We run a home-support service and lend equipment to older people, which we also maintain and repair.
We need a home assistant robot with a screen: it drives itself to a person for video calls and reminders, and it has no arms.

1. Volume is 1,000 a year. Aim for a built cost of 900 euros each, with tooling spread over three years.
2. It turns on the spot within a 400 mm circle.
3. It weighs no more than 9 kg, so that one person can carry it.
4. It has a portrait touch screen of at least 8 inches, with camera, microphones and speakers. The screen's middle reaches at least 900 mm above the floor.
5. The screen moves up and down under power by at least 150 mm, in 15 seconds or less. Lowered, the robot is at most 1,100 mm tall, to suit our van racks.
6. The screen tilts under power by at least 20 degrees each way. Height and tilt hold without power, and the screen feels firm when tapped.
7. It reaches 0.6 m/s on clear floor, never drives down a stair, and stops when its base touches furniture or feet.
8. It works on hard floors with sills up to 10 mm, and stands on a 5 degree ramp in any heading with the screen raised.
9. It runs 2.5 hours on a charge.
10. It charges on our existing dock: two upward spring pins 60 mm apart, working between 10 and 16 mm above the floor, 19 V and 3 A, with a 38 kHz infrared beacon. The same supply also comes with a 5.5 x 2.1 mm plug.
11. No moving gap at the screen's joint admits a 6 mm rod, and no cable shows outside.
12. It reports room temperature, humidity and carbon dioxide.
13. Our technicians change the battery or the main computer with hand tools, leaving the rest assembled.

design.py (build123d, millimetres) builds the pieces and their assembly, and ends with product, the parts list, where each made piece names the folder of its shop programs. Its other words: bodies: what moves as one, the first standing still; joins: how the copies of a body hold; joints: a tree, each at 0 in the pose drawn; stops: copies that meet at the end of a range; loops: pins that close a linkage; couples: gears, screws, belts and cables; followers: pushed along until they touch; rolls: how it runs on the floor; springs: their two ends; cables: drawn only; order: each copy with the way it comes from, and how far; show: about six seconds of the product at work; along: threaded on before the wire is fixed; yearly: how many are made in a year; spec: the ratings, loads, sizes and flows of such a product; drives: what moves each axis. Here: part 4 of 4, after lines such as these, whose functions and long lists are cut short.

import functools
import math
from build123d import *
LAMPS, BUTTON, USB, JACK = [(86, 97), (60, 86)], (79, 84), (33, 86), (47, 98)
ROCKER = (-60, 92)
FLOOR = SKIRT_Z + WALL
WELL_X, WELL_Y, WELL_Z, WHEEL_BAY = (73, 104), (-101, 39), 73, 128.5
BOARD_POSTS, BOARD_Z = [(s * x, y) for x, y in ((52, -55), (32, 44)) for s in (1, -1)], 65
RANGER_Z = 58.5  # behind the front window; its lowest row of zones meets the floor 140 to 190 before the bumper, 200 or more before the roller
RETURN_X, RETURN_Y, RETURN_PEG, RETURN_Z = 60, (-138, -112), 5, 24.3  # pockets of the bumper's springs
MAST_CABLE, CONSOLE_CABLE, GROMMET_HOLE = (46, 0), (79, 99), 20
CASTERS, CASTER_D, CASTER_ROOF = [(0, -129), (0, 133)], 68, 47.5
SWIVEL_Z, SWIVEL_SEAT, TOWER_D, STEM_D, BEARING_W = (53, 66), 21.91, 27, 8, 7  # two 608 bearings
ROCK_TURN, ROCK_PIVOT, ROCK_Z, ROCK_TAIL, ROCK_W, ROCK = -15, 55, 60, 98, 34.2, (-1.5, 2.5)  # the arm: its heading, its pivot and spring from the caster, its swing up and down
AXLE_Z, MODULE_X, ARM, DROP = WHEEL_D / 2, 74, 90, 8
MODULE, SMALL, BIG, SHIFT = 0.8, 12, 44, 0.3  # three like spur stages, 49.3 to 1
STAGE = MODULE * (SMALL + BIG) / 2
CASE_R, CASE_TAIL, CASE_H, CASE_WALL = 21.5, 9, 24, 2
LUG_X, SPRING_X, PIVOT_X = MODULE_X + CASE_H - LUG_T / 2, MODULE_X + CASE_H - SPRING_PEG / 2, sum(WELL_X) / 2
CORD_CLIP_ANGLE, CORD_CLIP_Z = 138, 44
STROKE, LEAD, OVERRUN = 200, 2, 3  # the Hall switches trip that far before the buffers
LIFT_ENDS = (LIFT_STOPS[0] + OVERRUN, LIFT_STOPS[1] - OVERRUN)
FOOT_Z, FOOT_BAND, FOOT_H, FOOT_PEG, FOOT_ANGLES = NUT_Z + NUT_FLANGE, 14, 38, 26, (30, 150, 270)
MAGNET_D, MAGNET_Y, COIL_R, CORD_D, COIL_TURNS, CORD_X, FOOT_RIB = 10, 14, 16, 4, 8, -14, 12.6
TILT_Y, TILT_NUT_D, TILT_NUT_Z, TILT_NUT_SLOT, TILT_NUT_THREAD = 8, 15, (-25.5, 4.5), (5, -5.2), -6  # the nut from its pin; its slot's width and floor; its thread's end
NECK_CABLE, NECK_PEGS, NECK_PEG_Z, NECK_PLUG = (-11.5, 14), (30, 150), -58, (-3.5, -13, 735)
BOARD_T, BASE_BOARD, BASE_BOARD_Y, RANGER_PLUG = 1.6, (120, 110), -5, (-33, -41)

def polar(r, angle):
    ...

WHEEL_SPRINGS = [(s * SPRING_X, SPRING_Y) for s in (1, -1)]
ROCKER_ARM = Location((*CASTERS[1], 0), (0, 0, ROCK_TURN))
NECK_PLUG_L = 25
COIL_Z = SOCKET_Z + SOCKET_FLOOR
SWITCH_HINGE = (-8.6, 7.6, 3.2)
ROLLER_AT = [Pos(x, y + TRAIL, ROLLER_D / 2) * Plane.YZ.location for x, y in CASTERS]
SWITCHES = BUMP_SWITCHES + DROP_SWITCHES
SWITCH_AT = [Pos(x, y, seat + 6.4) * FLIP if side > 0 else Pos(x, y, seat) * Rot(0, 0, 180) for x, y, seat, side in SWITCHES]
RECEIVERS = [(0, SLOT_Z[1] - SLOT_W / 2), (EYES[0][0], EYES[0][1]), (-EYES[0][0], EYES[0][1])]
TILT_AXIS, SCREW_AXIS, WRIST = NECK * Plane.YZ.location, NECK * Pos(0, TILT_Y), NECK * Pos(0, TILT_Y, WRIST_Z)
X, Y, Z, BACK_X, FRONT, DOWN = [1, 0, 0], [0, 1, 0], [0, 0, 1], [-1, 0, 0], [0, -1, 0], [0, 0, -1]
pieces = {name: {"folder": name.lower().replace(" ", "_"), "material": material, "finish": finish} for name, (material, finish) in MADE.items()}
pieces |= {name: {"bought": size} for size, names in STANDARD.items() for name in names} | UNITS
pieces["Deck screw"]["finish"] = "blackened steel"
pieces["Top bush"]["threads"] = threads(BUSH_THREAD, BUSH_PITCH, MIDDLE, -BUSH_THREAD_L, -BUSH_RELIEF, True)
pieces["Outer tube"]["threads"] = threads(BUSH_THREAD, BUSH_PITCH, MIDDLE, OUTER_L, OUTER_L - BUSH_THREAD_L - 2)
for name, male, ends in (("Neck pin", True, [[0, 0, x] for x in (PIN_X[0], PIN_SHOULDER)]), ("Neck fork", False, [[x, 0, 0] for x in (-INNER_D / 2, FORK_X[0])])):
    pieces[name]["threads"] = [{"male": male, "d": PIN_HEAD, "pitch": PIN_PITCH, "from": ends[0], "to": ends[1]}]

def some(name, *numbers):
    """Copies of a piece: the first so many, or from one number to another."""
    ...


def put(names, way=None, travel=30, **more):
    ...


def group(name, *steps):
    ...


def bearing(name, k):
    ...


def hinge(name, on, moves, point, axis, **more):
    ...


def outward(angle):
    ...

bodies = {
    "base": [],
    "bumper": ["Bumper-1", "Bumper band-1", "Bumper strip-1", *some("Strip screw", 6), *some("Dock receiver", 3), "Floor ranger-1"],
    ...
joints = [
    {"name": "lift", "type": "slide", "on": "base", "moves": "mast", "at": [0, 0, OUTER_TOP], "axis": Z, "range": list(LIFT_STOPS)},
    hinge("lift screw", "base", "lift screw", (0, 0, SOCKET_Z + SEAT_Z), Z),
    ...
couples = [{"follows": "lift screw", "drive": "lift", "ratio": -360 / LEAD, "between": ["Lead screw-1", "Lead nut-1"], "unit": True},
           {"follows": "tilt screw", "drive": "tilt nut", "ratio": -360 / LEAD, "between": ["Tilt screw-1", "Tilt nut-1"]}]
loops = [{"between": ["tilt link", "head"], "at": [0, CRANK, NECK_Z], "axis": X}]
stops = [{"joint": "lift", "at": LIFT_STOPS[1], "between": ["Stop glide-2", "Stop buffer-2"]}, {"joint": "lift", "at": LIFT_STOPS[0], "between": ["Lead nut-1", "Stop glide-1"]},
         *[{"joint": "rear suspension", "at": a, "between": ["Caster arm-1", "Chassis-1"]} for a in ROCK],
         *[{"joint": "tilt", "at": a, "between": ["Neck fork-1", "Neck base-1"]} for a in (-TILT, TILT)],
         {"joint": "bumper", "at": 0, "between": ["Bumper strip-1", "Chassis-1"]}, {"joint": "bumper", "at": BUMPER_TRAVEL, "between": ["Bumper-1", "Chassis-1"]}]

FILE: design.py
drives = [{"joint": "lift", "by": ["Lift motor-1", "Lift motor shaft-1"], "rated": 55, "peak": 130, "speed": 20},  # 0.06 N m, 0.14 at the driver's limit, on a 2 mm lead at 30%; the screw locks itself
          {"joint": "tilt", "by": ["Tilt motor-1", "Tilt motor shaft-1"], "rated": 1.2, "peak": 2, "speed": 30}]  # 0.14 N m, 0.22 at the driver's limit, on a greased 2 mm lead at 33% and a lever of 10.4 or more, less the hinge's friction
springs = [{"copy": "Coiled cord-1", "from": ["base", [0, 0, COIL_Z]], "to": ["mast", [0, 0, FOOT_Z]]},  # it is the head's supply and data lead, and stretches like a weak spring
           {"copy": "Caster spring-1", **{end: [body, list((ROCKER_ARM * Pos(ROCK_TAIL, 0, z)).position)] for end, body, z in (("from", "base", FLOOR), ("to", "caster arm", SWIVEL_Z[0]))}}]
joins = [["Bumper band-1", "Bumper-1", "glue"], ["Battery pad-1", "Battery-1", "glue"], ["Housing cap-1", "Housing sleeve-1", "snap"], ["USB socket-1", "Console-1", "snap"], ["Main switch-1", "Console-1", "snap"],
         ["Outer tube-1", "Mast socket-1", "clamp"], ["Limit strip-1", "Outer tube-1", "glue"], ["Magnet-1", "Slider-1", "press"], ["Tube key-1", "Mast socket-1", "press"],
         ["Stop buffer-1", "Stop sleeve-1", "glue"], ["Stop buffer-2", "Stop washer-1", "glue"],
         ["Circlip-1", "Mast socket-1", "snap"], ["Grommet-1", "Mast plate-1", "snap"], ["Grommet-2", "Motor plate-1", "snap"], ["Grommet-3", "Motor plate-1", "snap"],
         ["Link pin-1", "Crank plate-1", "press"], ["Link pin-1", "Crank plate-2", "press"], ["Link pin-2", "Tilt nut-1", "press"], ["Tilt bearing inner ring-1", "Tilt screw-1", "press"],
         ["Tilt screw clip-1", "Tilt screw-1", "snap"], ["Circlip-2", "Neck base-1", "snap"], ["Neck tie-1", "Head frame-1", "tie"], ["Floor ranger-1", "Bumper-1", "glue"], ["Microphone gasket-1", "Microphone array-1", "glue"],
         ["Face-1", "Touch display-1", "glue"]]  # bonding tape on the bezel; the face only rests on the shell, which comes off behind
for name, count, holder, how in (("Insert", 4, "Chassis-1", "press"), ("Microswitch", 5, "Chassis-1", "glue"), ("Dock receiver", 3, "Bumper-1", "glue"), ("Lamp", 2, "Console-1", "glue"),
                                 ("Neck bush", 2, "Neck base-1", "press"), ("Socket dowel", 2, "Mast socket-1", "press"), ("Clinch nut", 6, "Head frame-1", "press"),
                                 ("Frame standoff", 8, "Head frame-1", "press"), ("Speaker gasket", 2, "Head shell-1", "glue")):
    joins += [[copy, holder, how] for copy in some(name, count)]

joins += [[copy, f"Board bracket-{1 + k // 4}", "press"] for k, copy in enumerate(some("Bracket standoff", 6))]
followers, running_gear = [], []

for k, (side, s, end) in enumerate((("left", 1, "front"), ("right", -1, "rear")), 1):
    case, arm, out, x = f"Gear case {side}-1", f"{side} arm", [s, 0, 0], s * LUG_X
    first, second, lid, axle, stem = f"Cluster gear-{k}", f"Cluster gear-{k + 2}", f"Gear lid-{k}", f"Axle-{k}", f"Caster stem-{k}"
    lid_screws, motor_screws, pins = some("Lid screw", 4 * k - 3, 4 * k), some("Wheel motor screw", 2 * k - 1, 2 * k), some("Gear pin", 2 * k - 1, 2 * k)
    inside, outside, roller_clips = bearing("Axle", k), bearing("Axle", k + 2), some("Roller clip", 2 * k - 1, 2 * k)
    low, high, (carrier, holder) = bearing("Caster", k), bearing("Caster", k + 2), (("base", "Chassis-1"), ("caster arm", "Caster arm-1"))[k - 1]
    bodies |= {arm: [case, lid, *lid_screws, f"Wheel motor-{k}", *motor_screws, *pins, inside[0], outside[0]],
               f"{side} wheel": [axle, f"Output gear-{k}", inside[1], outside[1], f"Wheel hub-{k}", f"Tyre-{k}", f"Wheel washer-{k}", f"Wheel screw-{k}"],
               f"{side} second gear": [second], f"{side} first gear": [first], f"{side} rotor": [f"Wheel motor shaft-{k}", f"Pinion-{k}"],
               f"{end} caster": [f"Caster cup-{k}", stem, low[1], f"Caster spacer-{k}", high[1], f"Caster clip-{k}", f"Roller pin-{k}", *roller_clips], f"{end} roller": [f"Caster roller-{k}"]}
    joints.append(hinge(f"{side} suspension", "base", arm, (x, -ARM, AXLE_Z), BACK_X, range=[0, DROP], lifted=True))
    train = [f"{side} {name}" for name in ("wheel", "second gear", "first gear", "rotor")]
    joints += [hinge(name, arm, name, (x, -n * STAGE, AXLE_Z), X) for n, name in enumerate(train)]
    joints += [hinge(f"{end} swivel", carrier, f"{end} caster", (*CASTERS[k - 1], SWIVEL_Z[0]), Z), hinge(f"{end} roller", f"{end} caster", f"{end} roller", ROLLER_AT[k - 1].position, X)]
    wheels = [f"Output gear-{k}", second, first, f"Pinion-{k}"]
    couples += [{"follows": train[n + 1], "drive": train[n], "ratio": -BIG / SMALL, "between": [wheels[n + 1], wheels[n]]} for n in range(3)]
    stops += [{"joint": f"{side} suspension", "at": a, "between": [case, "Chassis-1"]} for a in (0, DROP)]
    drives.append({"joint": f"{side} wheel", "by": [f"Wheel motor-{k}", f"Wheel motor shaft-{k}"], "rated": 0.3, "peak": 0.9, "speed": 1140})  # 0.008 N m, 0.024 at the driver's limit, 49.3 to 1 at 78%
    springs += [{"copy": f"Wheel spring-{k}", "from": [arm, [*WHEEL_SPRINGS[k - 1], AXLE_Z + CASE_R]], "to": ["base", [*WHEEL_SPRINGS[k - 1], WELL_Z]]},
                {"copy": f"Bumper spring-{k}", "from": ["bumper", [s * RETURN_X, RETURN_Y[0] + RETURN_PEG, RETURN_Z]], "to": ["base", [s * RETURN_X, RETURN_Y[1], RETURN_Z]]}]
    joins += [[a, b, "press"] for a, b in ((inside[0], case), (outside[0], lid), (inside[1], axle), (outside[1], axle), (pins[0], case), (pins[1], case), (f"Pinion-{k}", f"Wheel motor shaft-{k}"),
                                          (low[0], holder), (high[0], holder), (stem, f"Caster cup-{k}"), (f"Contact stud-{k}", f"Charge contact-{k}"))]
    joins.append([f"Tyre-{k}", f"Wheel hub-{k}", "glue"])
    running_gear += [
        group(f"{side} lid", put(lid), put(outside, [-s, 0, 0])),
        group(f"{side} tyred wheel", put(f"Wheel hub-{k}"), put(f"Tyre-{k}", out)),
        group(f"{side} module", put(case), put([f"Wheel motor-{k}", f"Wheel motor shaft-{k}"], [-s, 0, 0]), put(motor_screws, out), put(f"Pinion-{k}", out), put(inside, out), put(pins, out),
              put(first, out), put(second, out), put(axle, out), put(f"Output gear-{k}", out), put(f"@{side} lid", out), put(lid_screws, out), put(f"@{side} tyred wheel", out),
              put(f"Wheel washer-{k}", out), put(f"Wheel screw-{k}", out)),
        put(f"Wheel spring-{k}", DOWN, 55), put(f"@{side} module", DOWN, 70), put(f"Pivot pin-{k}", out, 50), put(some("Pivot clip", 2 * k - 1, 2 * k), Z, 60),
        group(f"{end} caster unit", put(f"Caster cup-{k}"), put(stem, DOWN, 65), put(f"Caster roller-{k}", DOWN), put(f"Roller pin-{k}", X, 40), put(roller_clips, DOWN, 10)),
        put(f"@{end} caster unit", DOWN, 60), put(f"Caster spacer-{k}", Z), put(high, Z), put(f"Caster clip-{k}", BACK_X, 20),
        group(f"{side} contact", put(f"Charge contact-{k}"), put(f"Contact stud-{k}", DOWN, 10))]

for k, (place, (*_, side), presser) in enumerate(zip(SWITCH_AT, SWITCHES, ["Bumper-1"] * 3 + ["Gear case left-1", "Gear case right-1"]), 1):
    lever = f"switch lever {k}"
    bodies[lever] = [f"Microswitch lever-{k}"]
    joints.append(hinge(lever, "base", lever, (place * Pos(SWITCH_HINGE)).position, [0, 0, side], range=[0, 13]))
    followers.append({"joint": lever, "between": [f"Microswitch lever-{k}", presser], "toward": -1})

order = [
    put("Chassis-1"), put(some("Insert", 4), Z), put("Ballast-1", Z, 70), put(some("Ballast screw", 4), DOWN), put(bearing("Caster", 1), DOWN, 45),
    group("caster arm unit", put("Caster arm-1"), put(bearing("Caster", 2), DOWN)),
    put("Caster spring-1", Z, 65), put("@caster arm unit", Z, 40), put("Pivot pin-3", outward(ROCK_TURN + 90), 50), put(some("Pivot clip", 5, 6), Z), *running_gear,
    *[put([f"Microswitch-{k}", f"Microswitch lever-{k}"], Z, 70) for k in range(1, 6)],
    put(some("Cliff sensor", 6), Z, 70), put(some("Sensor screw", 6), Z, 70), put("Base board-1", Z), put(some("Base board screw", 4), Z),
    group("bumper unit", put("Bumper-1"), put("Bumper band-1", FRONT), *[put(f"Dock receiver-{k}", outward(a + 90), 12) for k, (a, _) in enumerate(RECEIVERS, 1)], put("Floor ranger-1", Y, 12)),
    put("@bumper unit", FRONT, 170), put(some("Bumper spring", 2), DOWN), put("Bumper strip-1", DOWN), put(some("Strip screw", 6), DOWN),
    group("console unit", put("Console-1"), put(some("Lamp", 2), DOWN, 50), put(["Button-1", "Charging socket-1", "USB socket-1", "Main switch-1"], Z), put(some("Panel nut", 2), DOWN, 50)),
    group("cover unit", put("Top cover-1"), put("@console unit", Z, 50), put(some("Console screw", 3), DOWN, 110)),
    put("@cover unit", Z, 75), put(some("Cover screw", 4), DOWN, 75),
    group("screw unit", put(["Lead screw-1", "Lead nut-1"]), put("Stop glide-1", DOWN, 80), put("Stop buffer-1", DOWN, 80), put("Stop sleeve-1", DOWN, 80), put("Sleeve set screw-1", X)),
    group("motor unit", put("Motor plate-1"), put(some("Grommet", 2, 3), Z, 10), put(["Lift motor-1", "Lift motor shaft-1"], DOWN), put(some("Lift motor screw", 4), Z)),
    group("slider unit", put("Slider-1"), put("Magnet-1", DOWN)),
    group("outer tube unit", put("Outer tube-1"), put("Limit strip-1", DOWN, 270)),
    group("rear bracket", put("Board bracket-1"), put(some("Bracket standoff", 4), FRONT, 10)),
    group("front bracket", put("Board bracket-2"), put(some("Bracket standoff", 5, 6), Y, 10)),
    group("lift unit", put("Mast socket-1"), put(some("Socket dowel", 2), DOWN, 12), put("Tube key-1", FRONT, 12), put(bearing("Screw", 1), Z, 80), put(bearing("Screw", 2), Z, 80), put("Circlip-1", Z, 70), put("@screw unit", Z, 100),
          put("Coiled cord-1", Z, 260), *[put(f"Cord clip{part}-1", outward(CORD_CLIP_ANGLE)) for part in ("", " washer", " screw")],
          put("Lift coupling-1", DOWN, 40), put("@motor unit", DOWN), put(some("Socket screw", 4), DOWN, 70), put(some("Coupling set screw", 2), X, 40),
          put("@slider unit", Z), put(some("Nut screw", 4), Z, 45), put("Cord tie-1", in_place="tied"), put("Stop glide-2", Z, 40), put("Stop buffer-2", Z, 40), put("Stop washer-1", Z, 40), put("Stop screw-1", Z, 40),
          put("Inner tube-1", Z), *[put(f"Slider screw-{k}", outward(a)) for k, a in enumerate(FOOT_ANGLES, 1)], put("@outer tube unit", Z, 610), put("Clamp screw-1", FRONT, 50),
          put("Top bush-1", Z, 215), put("@rear bracket", Y), put("@front bracket", FRONT), put(some("Bracket screw", 4), Z),
          put("Power board-1", Y), put(some("Housing board screw", 4), Y), put("Air sensor board-1", FRONT), put(some("Housing board screw", 5, 6), FRONT)),
    group("mast frame", put("Mast plate-1"), put("Grommet-1", Z, 10), put(some("Pillar", 4), Z), put(some("Pillar screw", 4), DOWN)),
    put("@mast frame", Z, 60), put(some("Mast plate screw", 4), Z), put("@lift unit", Z, 80), put(some("Pillar screw", 5, 8), Z),
    group("deck unit", put("Deck-1"), put("Housing sleeve-1", Z), put(some("Sleeve screw", 3), DOWN)),
    put("@deck unit", Z, 730), put(some("Deck screw", 4), Z), put("Housing cap-1", Z, 520),
    group("crank unit", put("Crank plate-2"), put("Link pin-1", X), put("Tilt link-1", X), put("Crank plate-1", X), put("Tilt nut-1", DOWN), put("Link pin-2", X)),
    group("fork unit", put("Neck fork-1"), put("@crank unit", DOWN, 70), put("Crank screw-1", X), put("Crank screw-2", BACK_X)),
    group("pin unit", put("Neck pin-1"), put("Friction spring-2", X, 40), put("Friction spring-1", X, 40), put("Friction washer-1", X, 40)),
    group("tilt screw unit", put("Tilt screw-1"), put(bearing("Tilt", 1), Z, 35), put("Tilt screw clip-1", Z)),
    group("tilt motor unit", put("Tilt motor plate-1"), put(["Tilt motor-1", "Tilt motor shaft-1"], DOWN), put(some("Tilt motor screw", 4), Z)),
    group("neck unit", put("Neck base-1"), put("Neck bush-1", X), put("Neck bush-2", BACK_X), put("@fork unit", Z, 70), put("@pin unit", BACK_X, 45), put("@tilt screw unit", DOWN, 45, lead=LEAD, at=list(SCREW_AXIS.position)), put("Circlip-2", DOWN, 15),
          put("@tilt motor unit", DOWN), put(some("Tilt plate screw", 2), DOWN, 70), put("Tilt set screw-1", Y)),
    put("Neck plug-1", Z, 90), put("@neck unit", Z, 110), *[put(f"Neck screw-{k}", outward(a)) for k, a in enumerate(NECK_PEGS, 1)],
    group("frame unit", put("Head frame-1"), put(some("Clinch nut", 6) + some("Frame standoff", 8), FRONT, 12), put(["Touch display-1", "Depth camera-1", "Microphone array-1"], FRONT),
          put("Microphone gasket-1", FRONT), put(some("Display screw", 8), Y),
          put(["Computer-1", "Head board-1"], Y), put(some("Head board screw", 8), Y)),
    put("@frame unit", FRONT, 50), put(some("Frame screw", 4), FRONT), put("Neck tie-1", in_place="tied"),
    group("shell unit", put("Head shell-1"), put(some("Speaker gasket", 2), FRONT, 45), put(some("Speaker", 2), FRONT, 45), put(some("Speaker screw", 8), FRONT, 45)),
    put("@shell unit", Y, 50), put(some("Shell screw", 6), Y, 40), put("Face-1", FRONT),
    group("battery unit", put("Battery-1"), put("Battery pad-1", Z)), put("@battery unit", DOWN, 50),
    group("bottom unit", put("Bottom cover-1"), put("@left contact", DOWN), put("@right contact", DOWN), put(some("Contact nut", 2), Z)),
    put("@bottom unit", DOWN, 35), put(some("Bottom screw", 6), DOWN)]


def cable(d, finish, body, *points, side=1):
    """Points on one body; a name among them changes the body, and side -1 mirrors the way."""
    through = []
    for p in points:
        if isinstance(p, str):
            body = p
        else:
            through.append([body, [side * p[0], p[1], p[2]]])
    return {"d": d, "finish": f"{finish} rubber", "through": through}


def pair(d, finish, body, terminals, *points, side=1, across=X):
    """Two wires, each from its own terminal, then side by side."""
    shift = lambda p, k: [at + k * way * d / 2 for at, way in zip(p, across)]
    return [cable(d, colour, body, start, *[shift(p, k) for p in points], side=side) for colour, start, k in zip((finish, "black"), terminals, (1, -1))]


def poles(x, y, z, apart):
    return (x + apart / 2, y, z), (x - apart / 2, y, z)


PLUG, EDGE, REAR = BOARD_Z + BOARD_T + 2.5, BASE_BOARD_Y - BASE_BOARD[1] / 2, BASE_BOARD_Y + BASE_BOARD[1] / 2
SLANT = [0.7, 0, 0.7]
VH_DEEP = 13  # the leads of battery and main switch reach that far into their JST VH sockets


def service_loop(window, plug, z, side=1):
    """From the cover's window to the base board, by a loop that lets the cover stand 100 higher while the lead is plugged in."""
    return [(side * x, y, z) for x, y, z in ((window, 89, 87), (window + 13, 89, z), (108, 89, z), (122, 77, z), (108, 65, z), (plug + 14, 65, z), (plug + 2, 59, (z + PLUG) / 2), (plug, REAR, PLUG))]


# Supply rails
#   VBAT 14.8 V, 10 A: battery, fuse F1, main switch, base board. The main switch cuts every drive. At most 4.2 A go to the wheels, 1.4 to the lift, 2.6 to the head and 0.6 to the base board.
#   19 V, 3 A from the charging socket or the contacts feeds the pack's charge input through diodes; the base board measures which is live, and the wheels stay off while the socket is.
#   +5V 1 A and +3V3 0.3 A: base board, from VBAT; USB outlet, microcontroller, encoders and sensors.
#   +12V 3 A: power board, from VBAT; lift driver. The head takes VBAT through a 4 A fuse, the coiled cord and the neck lead, whose plugs bear 5 A.
#   The coiled cord runs from the power board to the neck plug; its coil is a piece, and its two tails are cables
#   Every lead is finished with its plugs before it goes in. The mast's lead is plugged into the base board before the mast plate goes on.
#   +5V 3 A: head board, from VBAT; computer, display, camera and microphones, 2.5 A. +5VA 3 A: head board, from VBAT; amplifier, 1.4 A with peaks of 2.5.
# Wheel motors and encoders: DRV8871 U3 and U4 on the base board, limited to 2.1 A and pulsed down to 12 V, by the two six-core leads.
# Bumper switches, drop switches, cliff sensors and dock receivers: inputs of the base board, by the left, right and rear looms; each stops the wheel drivers. Floor ranger: its I2C socket.
#   The robot runs at 0.7 m/s only while the ranger sees clear floor ahead, which leaves 200 for a stop of 196 at 1.25 m/s2; else at 0.3 m/s, which takes all of the cliff sensors' 36, and backward at 0.25, which takes 25 of their 29.
#   After each change of direction it keeps to 0.1 m/s for 80, until the casters have swung round.
# Lift motor and encoder: DRV8871 on the power board, limited to 1.4 A; limit strip and air sensor board: its inputs, each by a lead of its own.
# Tilt motor and encoder: DRV8871 on the head board, limited to 0.7 A and pulsed down to 12 V, by the lead through the neck. Speakers: head board. Microphone array, display and camera: computer.
# Computer: its serial line, which commands the drives, and its sound go to the head board by a six-core lead.
cables = [
    cable(4, "red", "base", (0, 82, 53), (0, 82, 58), (0, 87, 68), (-7, 102, 72), (-23, 109, 70), (-37, 98, 65), (-31, 80, 62), (-13, 71, 64), (-2, 62, 68), (0, REAR, PLUG), (0, REAR - VH_DEEP, PLUG)),  # battery, with a loop that lets it out to be unplugged
    *pair(2.4, "red", "base", poles(*ROCKER, 120, 7), (-56, 91, 104), *service_loop(52, 16, 76, -1), (-16, REAR - VH_DEEP, PLUG), across=SLANT),  # main switch
    *pair(1.8, "red", "base", poles(*JACK, 124, 4), (46, 95, 105), *service_loop(47, 52, 72.5), across=SLANT),  # charging socket
    cable(3, "black", "base", (*USB, 121), (33, 87, 105), *service_loop(35, 42, 62)),  # USB outlet
    *pair(1.2, "green", "base", poles(*LAMPS[0], 125.5, 2.5), (83, 96, 114), (63, 93, 101), *service_loop(57, 20, 78.5), across=SLANT),  # lamps
    *pair(1.2, "green", "base", poles(*LAMPS[1], 125.5, 2.5), (57, 85, 112), (44, 85, 99), *service_loop(41, 14, 68), across=SLANT),
    *pair(1.2, "white", "base", poles(*BUTTON, 123, 4), (75, 84, 111), (57, 85, 100), *service_loop(52, 17, 75.8), across=SLANT),  # button
    *pair(1.2, "yellow", "base", poles(3.6, -148, 54.8, 8.8), (9, -148, 60), (20, -141, 62), (24, -125, 62), (25, -105, 63), (27, -82, 68), (28.5, EDGE, PLUG), across=SLANT),  # middle bumper switch
    cable(2, "white", "bumper", (0, -166.5, 66), (-3, -155, 67), "base", (-18, -142, 68), (-24, -112, 68), (-27, -82, PLUG), (-28.5, EDGE, PLUG)),  # middle dock receiver
    cable(2, "grey", "bumper", (0, -168.2, RANGER_Z), (-1, -160, 60), "base", (-12, -150, 61), (-26, -135, 62), (-30, -105, 72), (-32, -75, 78), (-33, -50, 79), (-33, -43, 76), (*RANGER_PLUG, 71)),  # floor ranger
    cable(4, "black", "base", (*MAST_CABLE, BOARD_Z + BOARD_T), (*MAST_CABLE, 100), (*MAST_CABLE, 160), (47, 14, 195), (42, 38, 212), (25, 50.5, 218)),  # base board to power board
    cable(4, "black", "base", (-7.5, -18, 105), (-28, -16, 109), (-43, -6, 130), (-46, 0, 162), (-49, 14, 190), (-44, 38, 210), (-25, 49.6, 217)),  # lift motor
    cable(CORD_D, "black", "base", (-16.5, 0, 218), (-18.5, 0, 208), (-19, 0, 198), (-19.3, -0.5, 190), (-23, 0, 182), (-31, 3, 178), (-38, 8, 182), (-38, 13, 191), (-32.1, 15.5, 201), (-32.1, 15.5, 215),
          (-37, 24, 227), (-42, 39, 232), (-36, 49, 232), (-25, 50.5, 232)),  # coiled cord's lower tail
    cable(2, "white", "base", (0, 23.6, 226), (0, 21, 217), (0, 19.5, 205), (-2, 18.5, 193), (-12, 12, 182), (-22, 6, 175), (-36, 4, 172), (-57, 6, 198), (-59, 24, 235), (-44, 45, 260), (-25, 49.6, 264)),  # limit strip
    cable(2.5, "white", "base", (25, 49.6, 264), (45, 40, 262), (56, 0, 257), (43, -40, 253), (20, -49.6, 252)),  # air sensor board
    cable(CORD_D, "black", "mast", (-14.5, 0, 454), (CORD_X, 0, 459), (CORD_X, 0, 466), (CORD_X, 0, 490), (-15, 0, 560), *[(*polar(16, 180 + 45 * k), 620 + 7 * k) for k in range(10)],
          (-5, -14, 705), NECK_PLUG),  # coiled cord's upper tail; its loose turn lets the plug be drawn out of the tube
    cable(CORD_D, "black", "mast", (*NECK_PLUG[:2], NECK_PLUG[2] + NECK_PLUG_L), (-2.4, -11.5, 775), (-2.4, -11, 810), (0, -8.5, 836), (0, -6.6, 848), (0, -5.6, 858),
          "head", (0, -3.2, 868), (0, 1.5, 883), (0, 1.5, 903), (-2.4, -1.5, 912), (-2.4, -3.8, 919), (-2.4, -3.8, 925), (-7, 1, 935), (-12, 4.6, 947)),  # neck lead, between the crank plates
    cable(3, "yellow", "mast", (0, TILT_Y, 712.4), (1.5, 6, 702), (4.5, -2, 698), (7.5, -9, 704), (8, -10, 720), (7.5, -10, 755), (2.6, -12, 775), (2.2, -13, 810), (0, -14, 836), (0, -11.5, 848), (0, -9.6, 858),
          "head", (0, -7.6, 868), (0, -3, 883), (0, -3, 903), (2.4, -3.5, 912), (2.4, -3.8, 919), (2.4, -3.8, 925), (7, 0.5, 935), (12, 3.4, 947)),  # tilt motor
    cable(4, "red", "head", (0, 4.2, 1019), (0, 4.2, 1028), (0, 4.2, 1038)),  # head board to computer
    cable(3, "grey", "head", (16, 3.2, 1019), (16, 3.2, 1028), (16, 3.2, 1038)),  # computer's serial line and sound
    cable(1, "orange", "head", (0, -0.6, 1088), (0, -3.5, 1074), (0, -7.3, 1060)),  # display's flat cable
    cable(3, "black", "head", (0, -7.9, 1146), (0, -1, 1143.5), (0, 3.5, 1134), (0, 3.4, 1108)),  # camera
    cable(2.5, "black", "head", (35, -12, 1166), (45, -12, 1167), (52, -7, 1167), (52, 1, 1164), (44, 5, 1152), (30, 4, 1128), (22, 2.4, 1108)),  # microphone array
    cable(2, "blue", "base", (55, 151.3, 33), (54, 151, 50), (50, 148, 70), (42, 134, 79), (20, 106, 79.5), (-14, 82, 79), (-38, 62, 72), (-42.5, REAR, PLUG)),  # rear cliff sensors
    cable(2, "blue", "base", (-55, 151.3, 33), (-55, 149, 47), (-53, 122, 61), (-48, 80, 66), (-45.5, REAR, PLUG))]
for side, s in (("left", 1), ("right", -1)):
    cables += [
        cable(4, "black", f"{side} arm", (24, -77.2, AXLE_Z), (15.5, -77.2, 38.5), "base", (12, -77.2, 47), (12, -77, 57), (12.5, -73, 65.7), (13, -65, PLUG), (13, EDGE, PLUG), side=s),  # wheel motor
        cable(1.6, "red", "base", (26.5, -36, 18), (16, -35, 18.7), (9, -42, 18.8), (7, -53, 19.5), (6, -58, 26), (5, -55, 34), (4, -58, 42), (3, -68, 44), (2.5, -75, 49), (2, -76, 58), (1.2, -70, 67), (1, EDGE, PLUG), side=s),  # charge contact, slack for the bottom cover
        *pair(1.2, "yellow", "base", poles(85.9, -62.6, 78.7, 8.8), (84, -56, 79), (77, -55, 79), (69, -62, 78.5), (60, -71, 74), (48, -73, 70), (40.5, -67, PLUG), (39, EDGE, PLUG), side=s),  # drop switch
        *pair(1.2, "yellow", "base", poles(83.6, -114.6, 26.7, 8.8), (76, -109.5, 31), (61, -106, 41), (48, -98, 55), (38.5, -82, 66.5), (36.8, EDGE, PLUG), side=s),  # bumper switch
        cable(2, "blue", "base", (47, -154, 33), (47, -151, 43), (46, -131, 55), (39, -105, 63), (35, -85, 68), (34.6, EDGE, PLUG), side=s),  # front cliff sensor
        cable(2, "blue", "base", (136.5, -85.3, 33), (134, -86, 44), (120, -95, 53), (107, -106, 57), (94, -109, 60), (65, -107, 65), (38, -88, 72), (32.6, EDGE, PLUG), side=s),  # side cliff sensor
        cable(2, "white", "bumper", (133, -100.2, 66), (123, -98, 67), "base", (107, -106, 69), (85, -113, 71), (50, -103, 75), (32, -82, 73), (30.6, EDGE, PLUG), side=s),  # dock receiver
        *pair(1.2, "red", "head", poles(88, 2, 1005, 5), (86, 6, 980), (82, 8, 957), (72, 9, 948), (62, 9, 956), (59, 7, 975), (56, 4.5, 999), (48, 4.2, 1003), side=s, across=Y)]  # speaker, slack for the shell

product = {
    "name": "Home assistant robot with screen", "yearly": 1000, "pieces": pieces, "bodies": bodies, "joins": joins, "joints": joints, "stops": stops, "loops": loops, "couples": couples,
    "followers": followers, "springs": springs, "drives": drives, "cables": cables, "order": order,
    "rolls": {"along": FRONT, "wheels": [["left wheel", "Tyre-1"], ["right wheel", "Tyre-2"], ["front roller", "Caster roller-1"], ["rear roller", "Caster roller-2"]]},
    "show": [{"move": {"roll": 400}, "seconds": 1.5}, {"light": True, "seconds": 0.5}, {"move": {"lift": LIFT_ENDS[0], "tilt": -20}, "seconds": 1.5}, {"move": {"tilt": 20}, "seconds": 1},
             {"move": {"lift": 0, "tilt": 0}, "seconds": 1.5}, {"move": {"roll": 0}, "seconds": 1}],
    "spec": {"size": [350, 350, 1200], "grams": 6700, "volts": 14.8, "watts": 25, "run_hours": 2.5}}
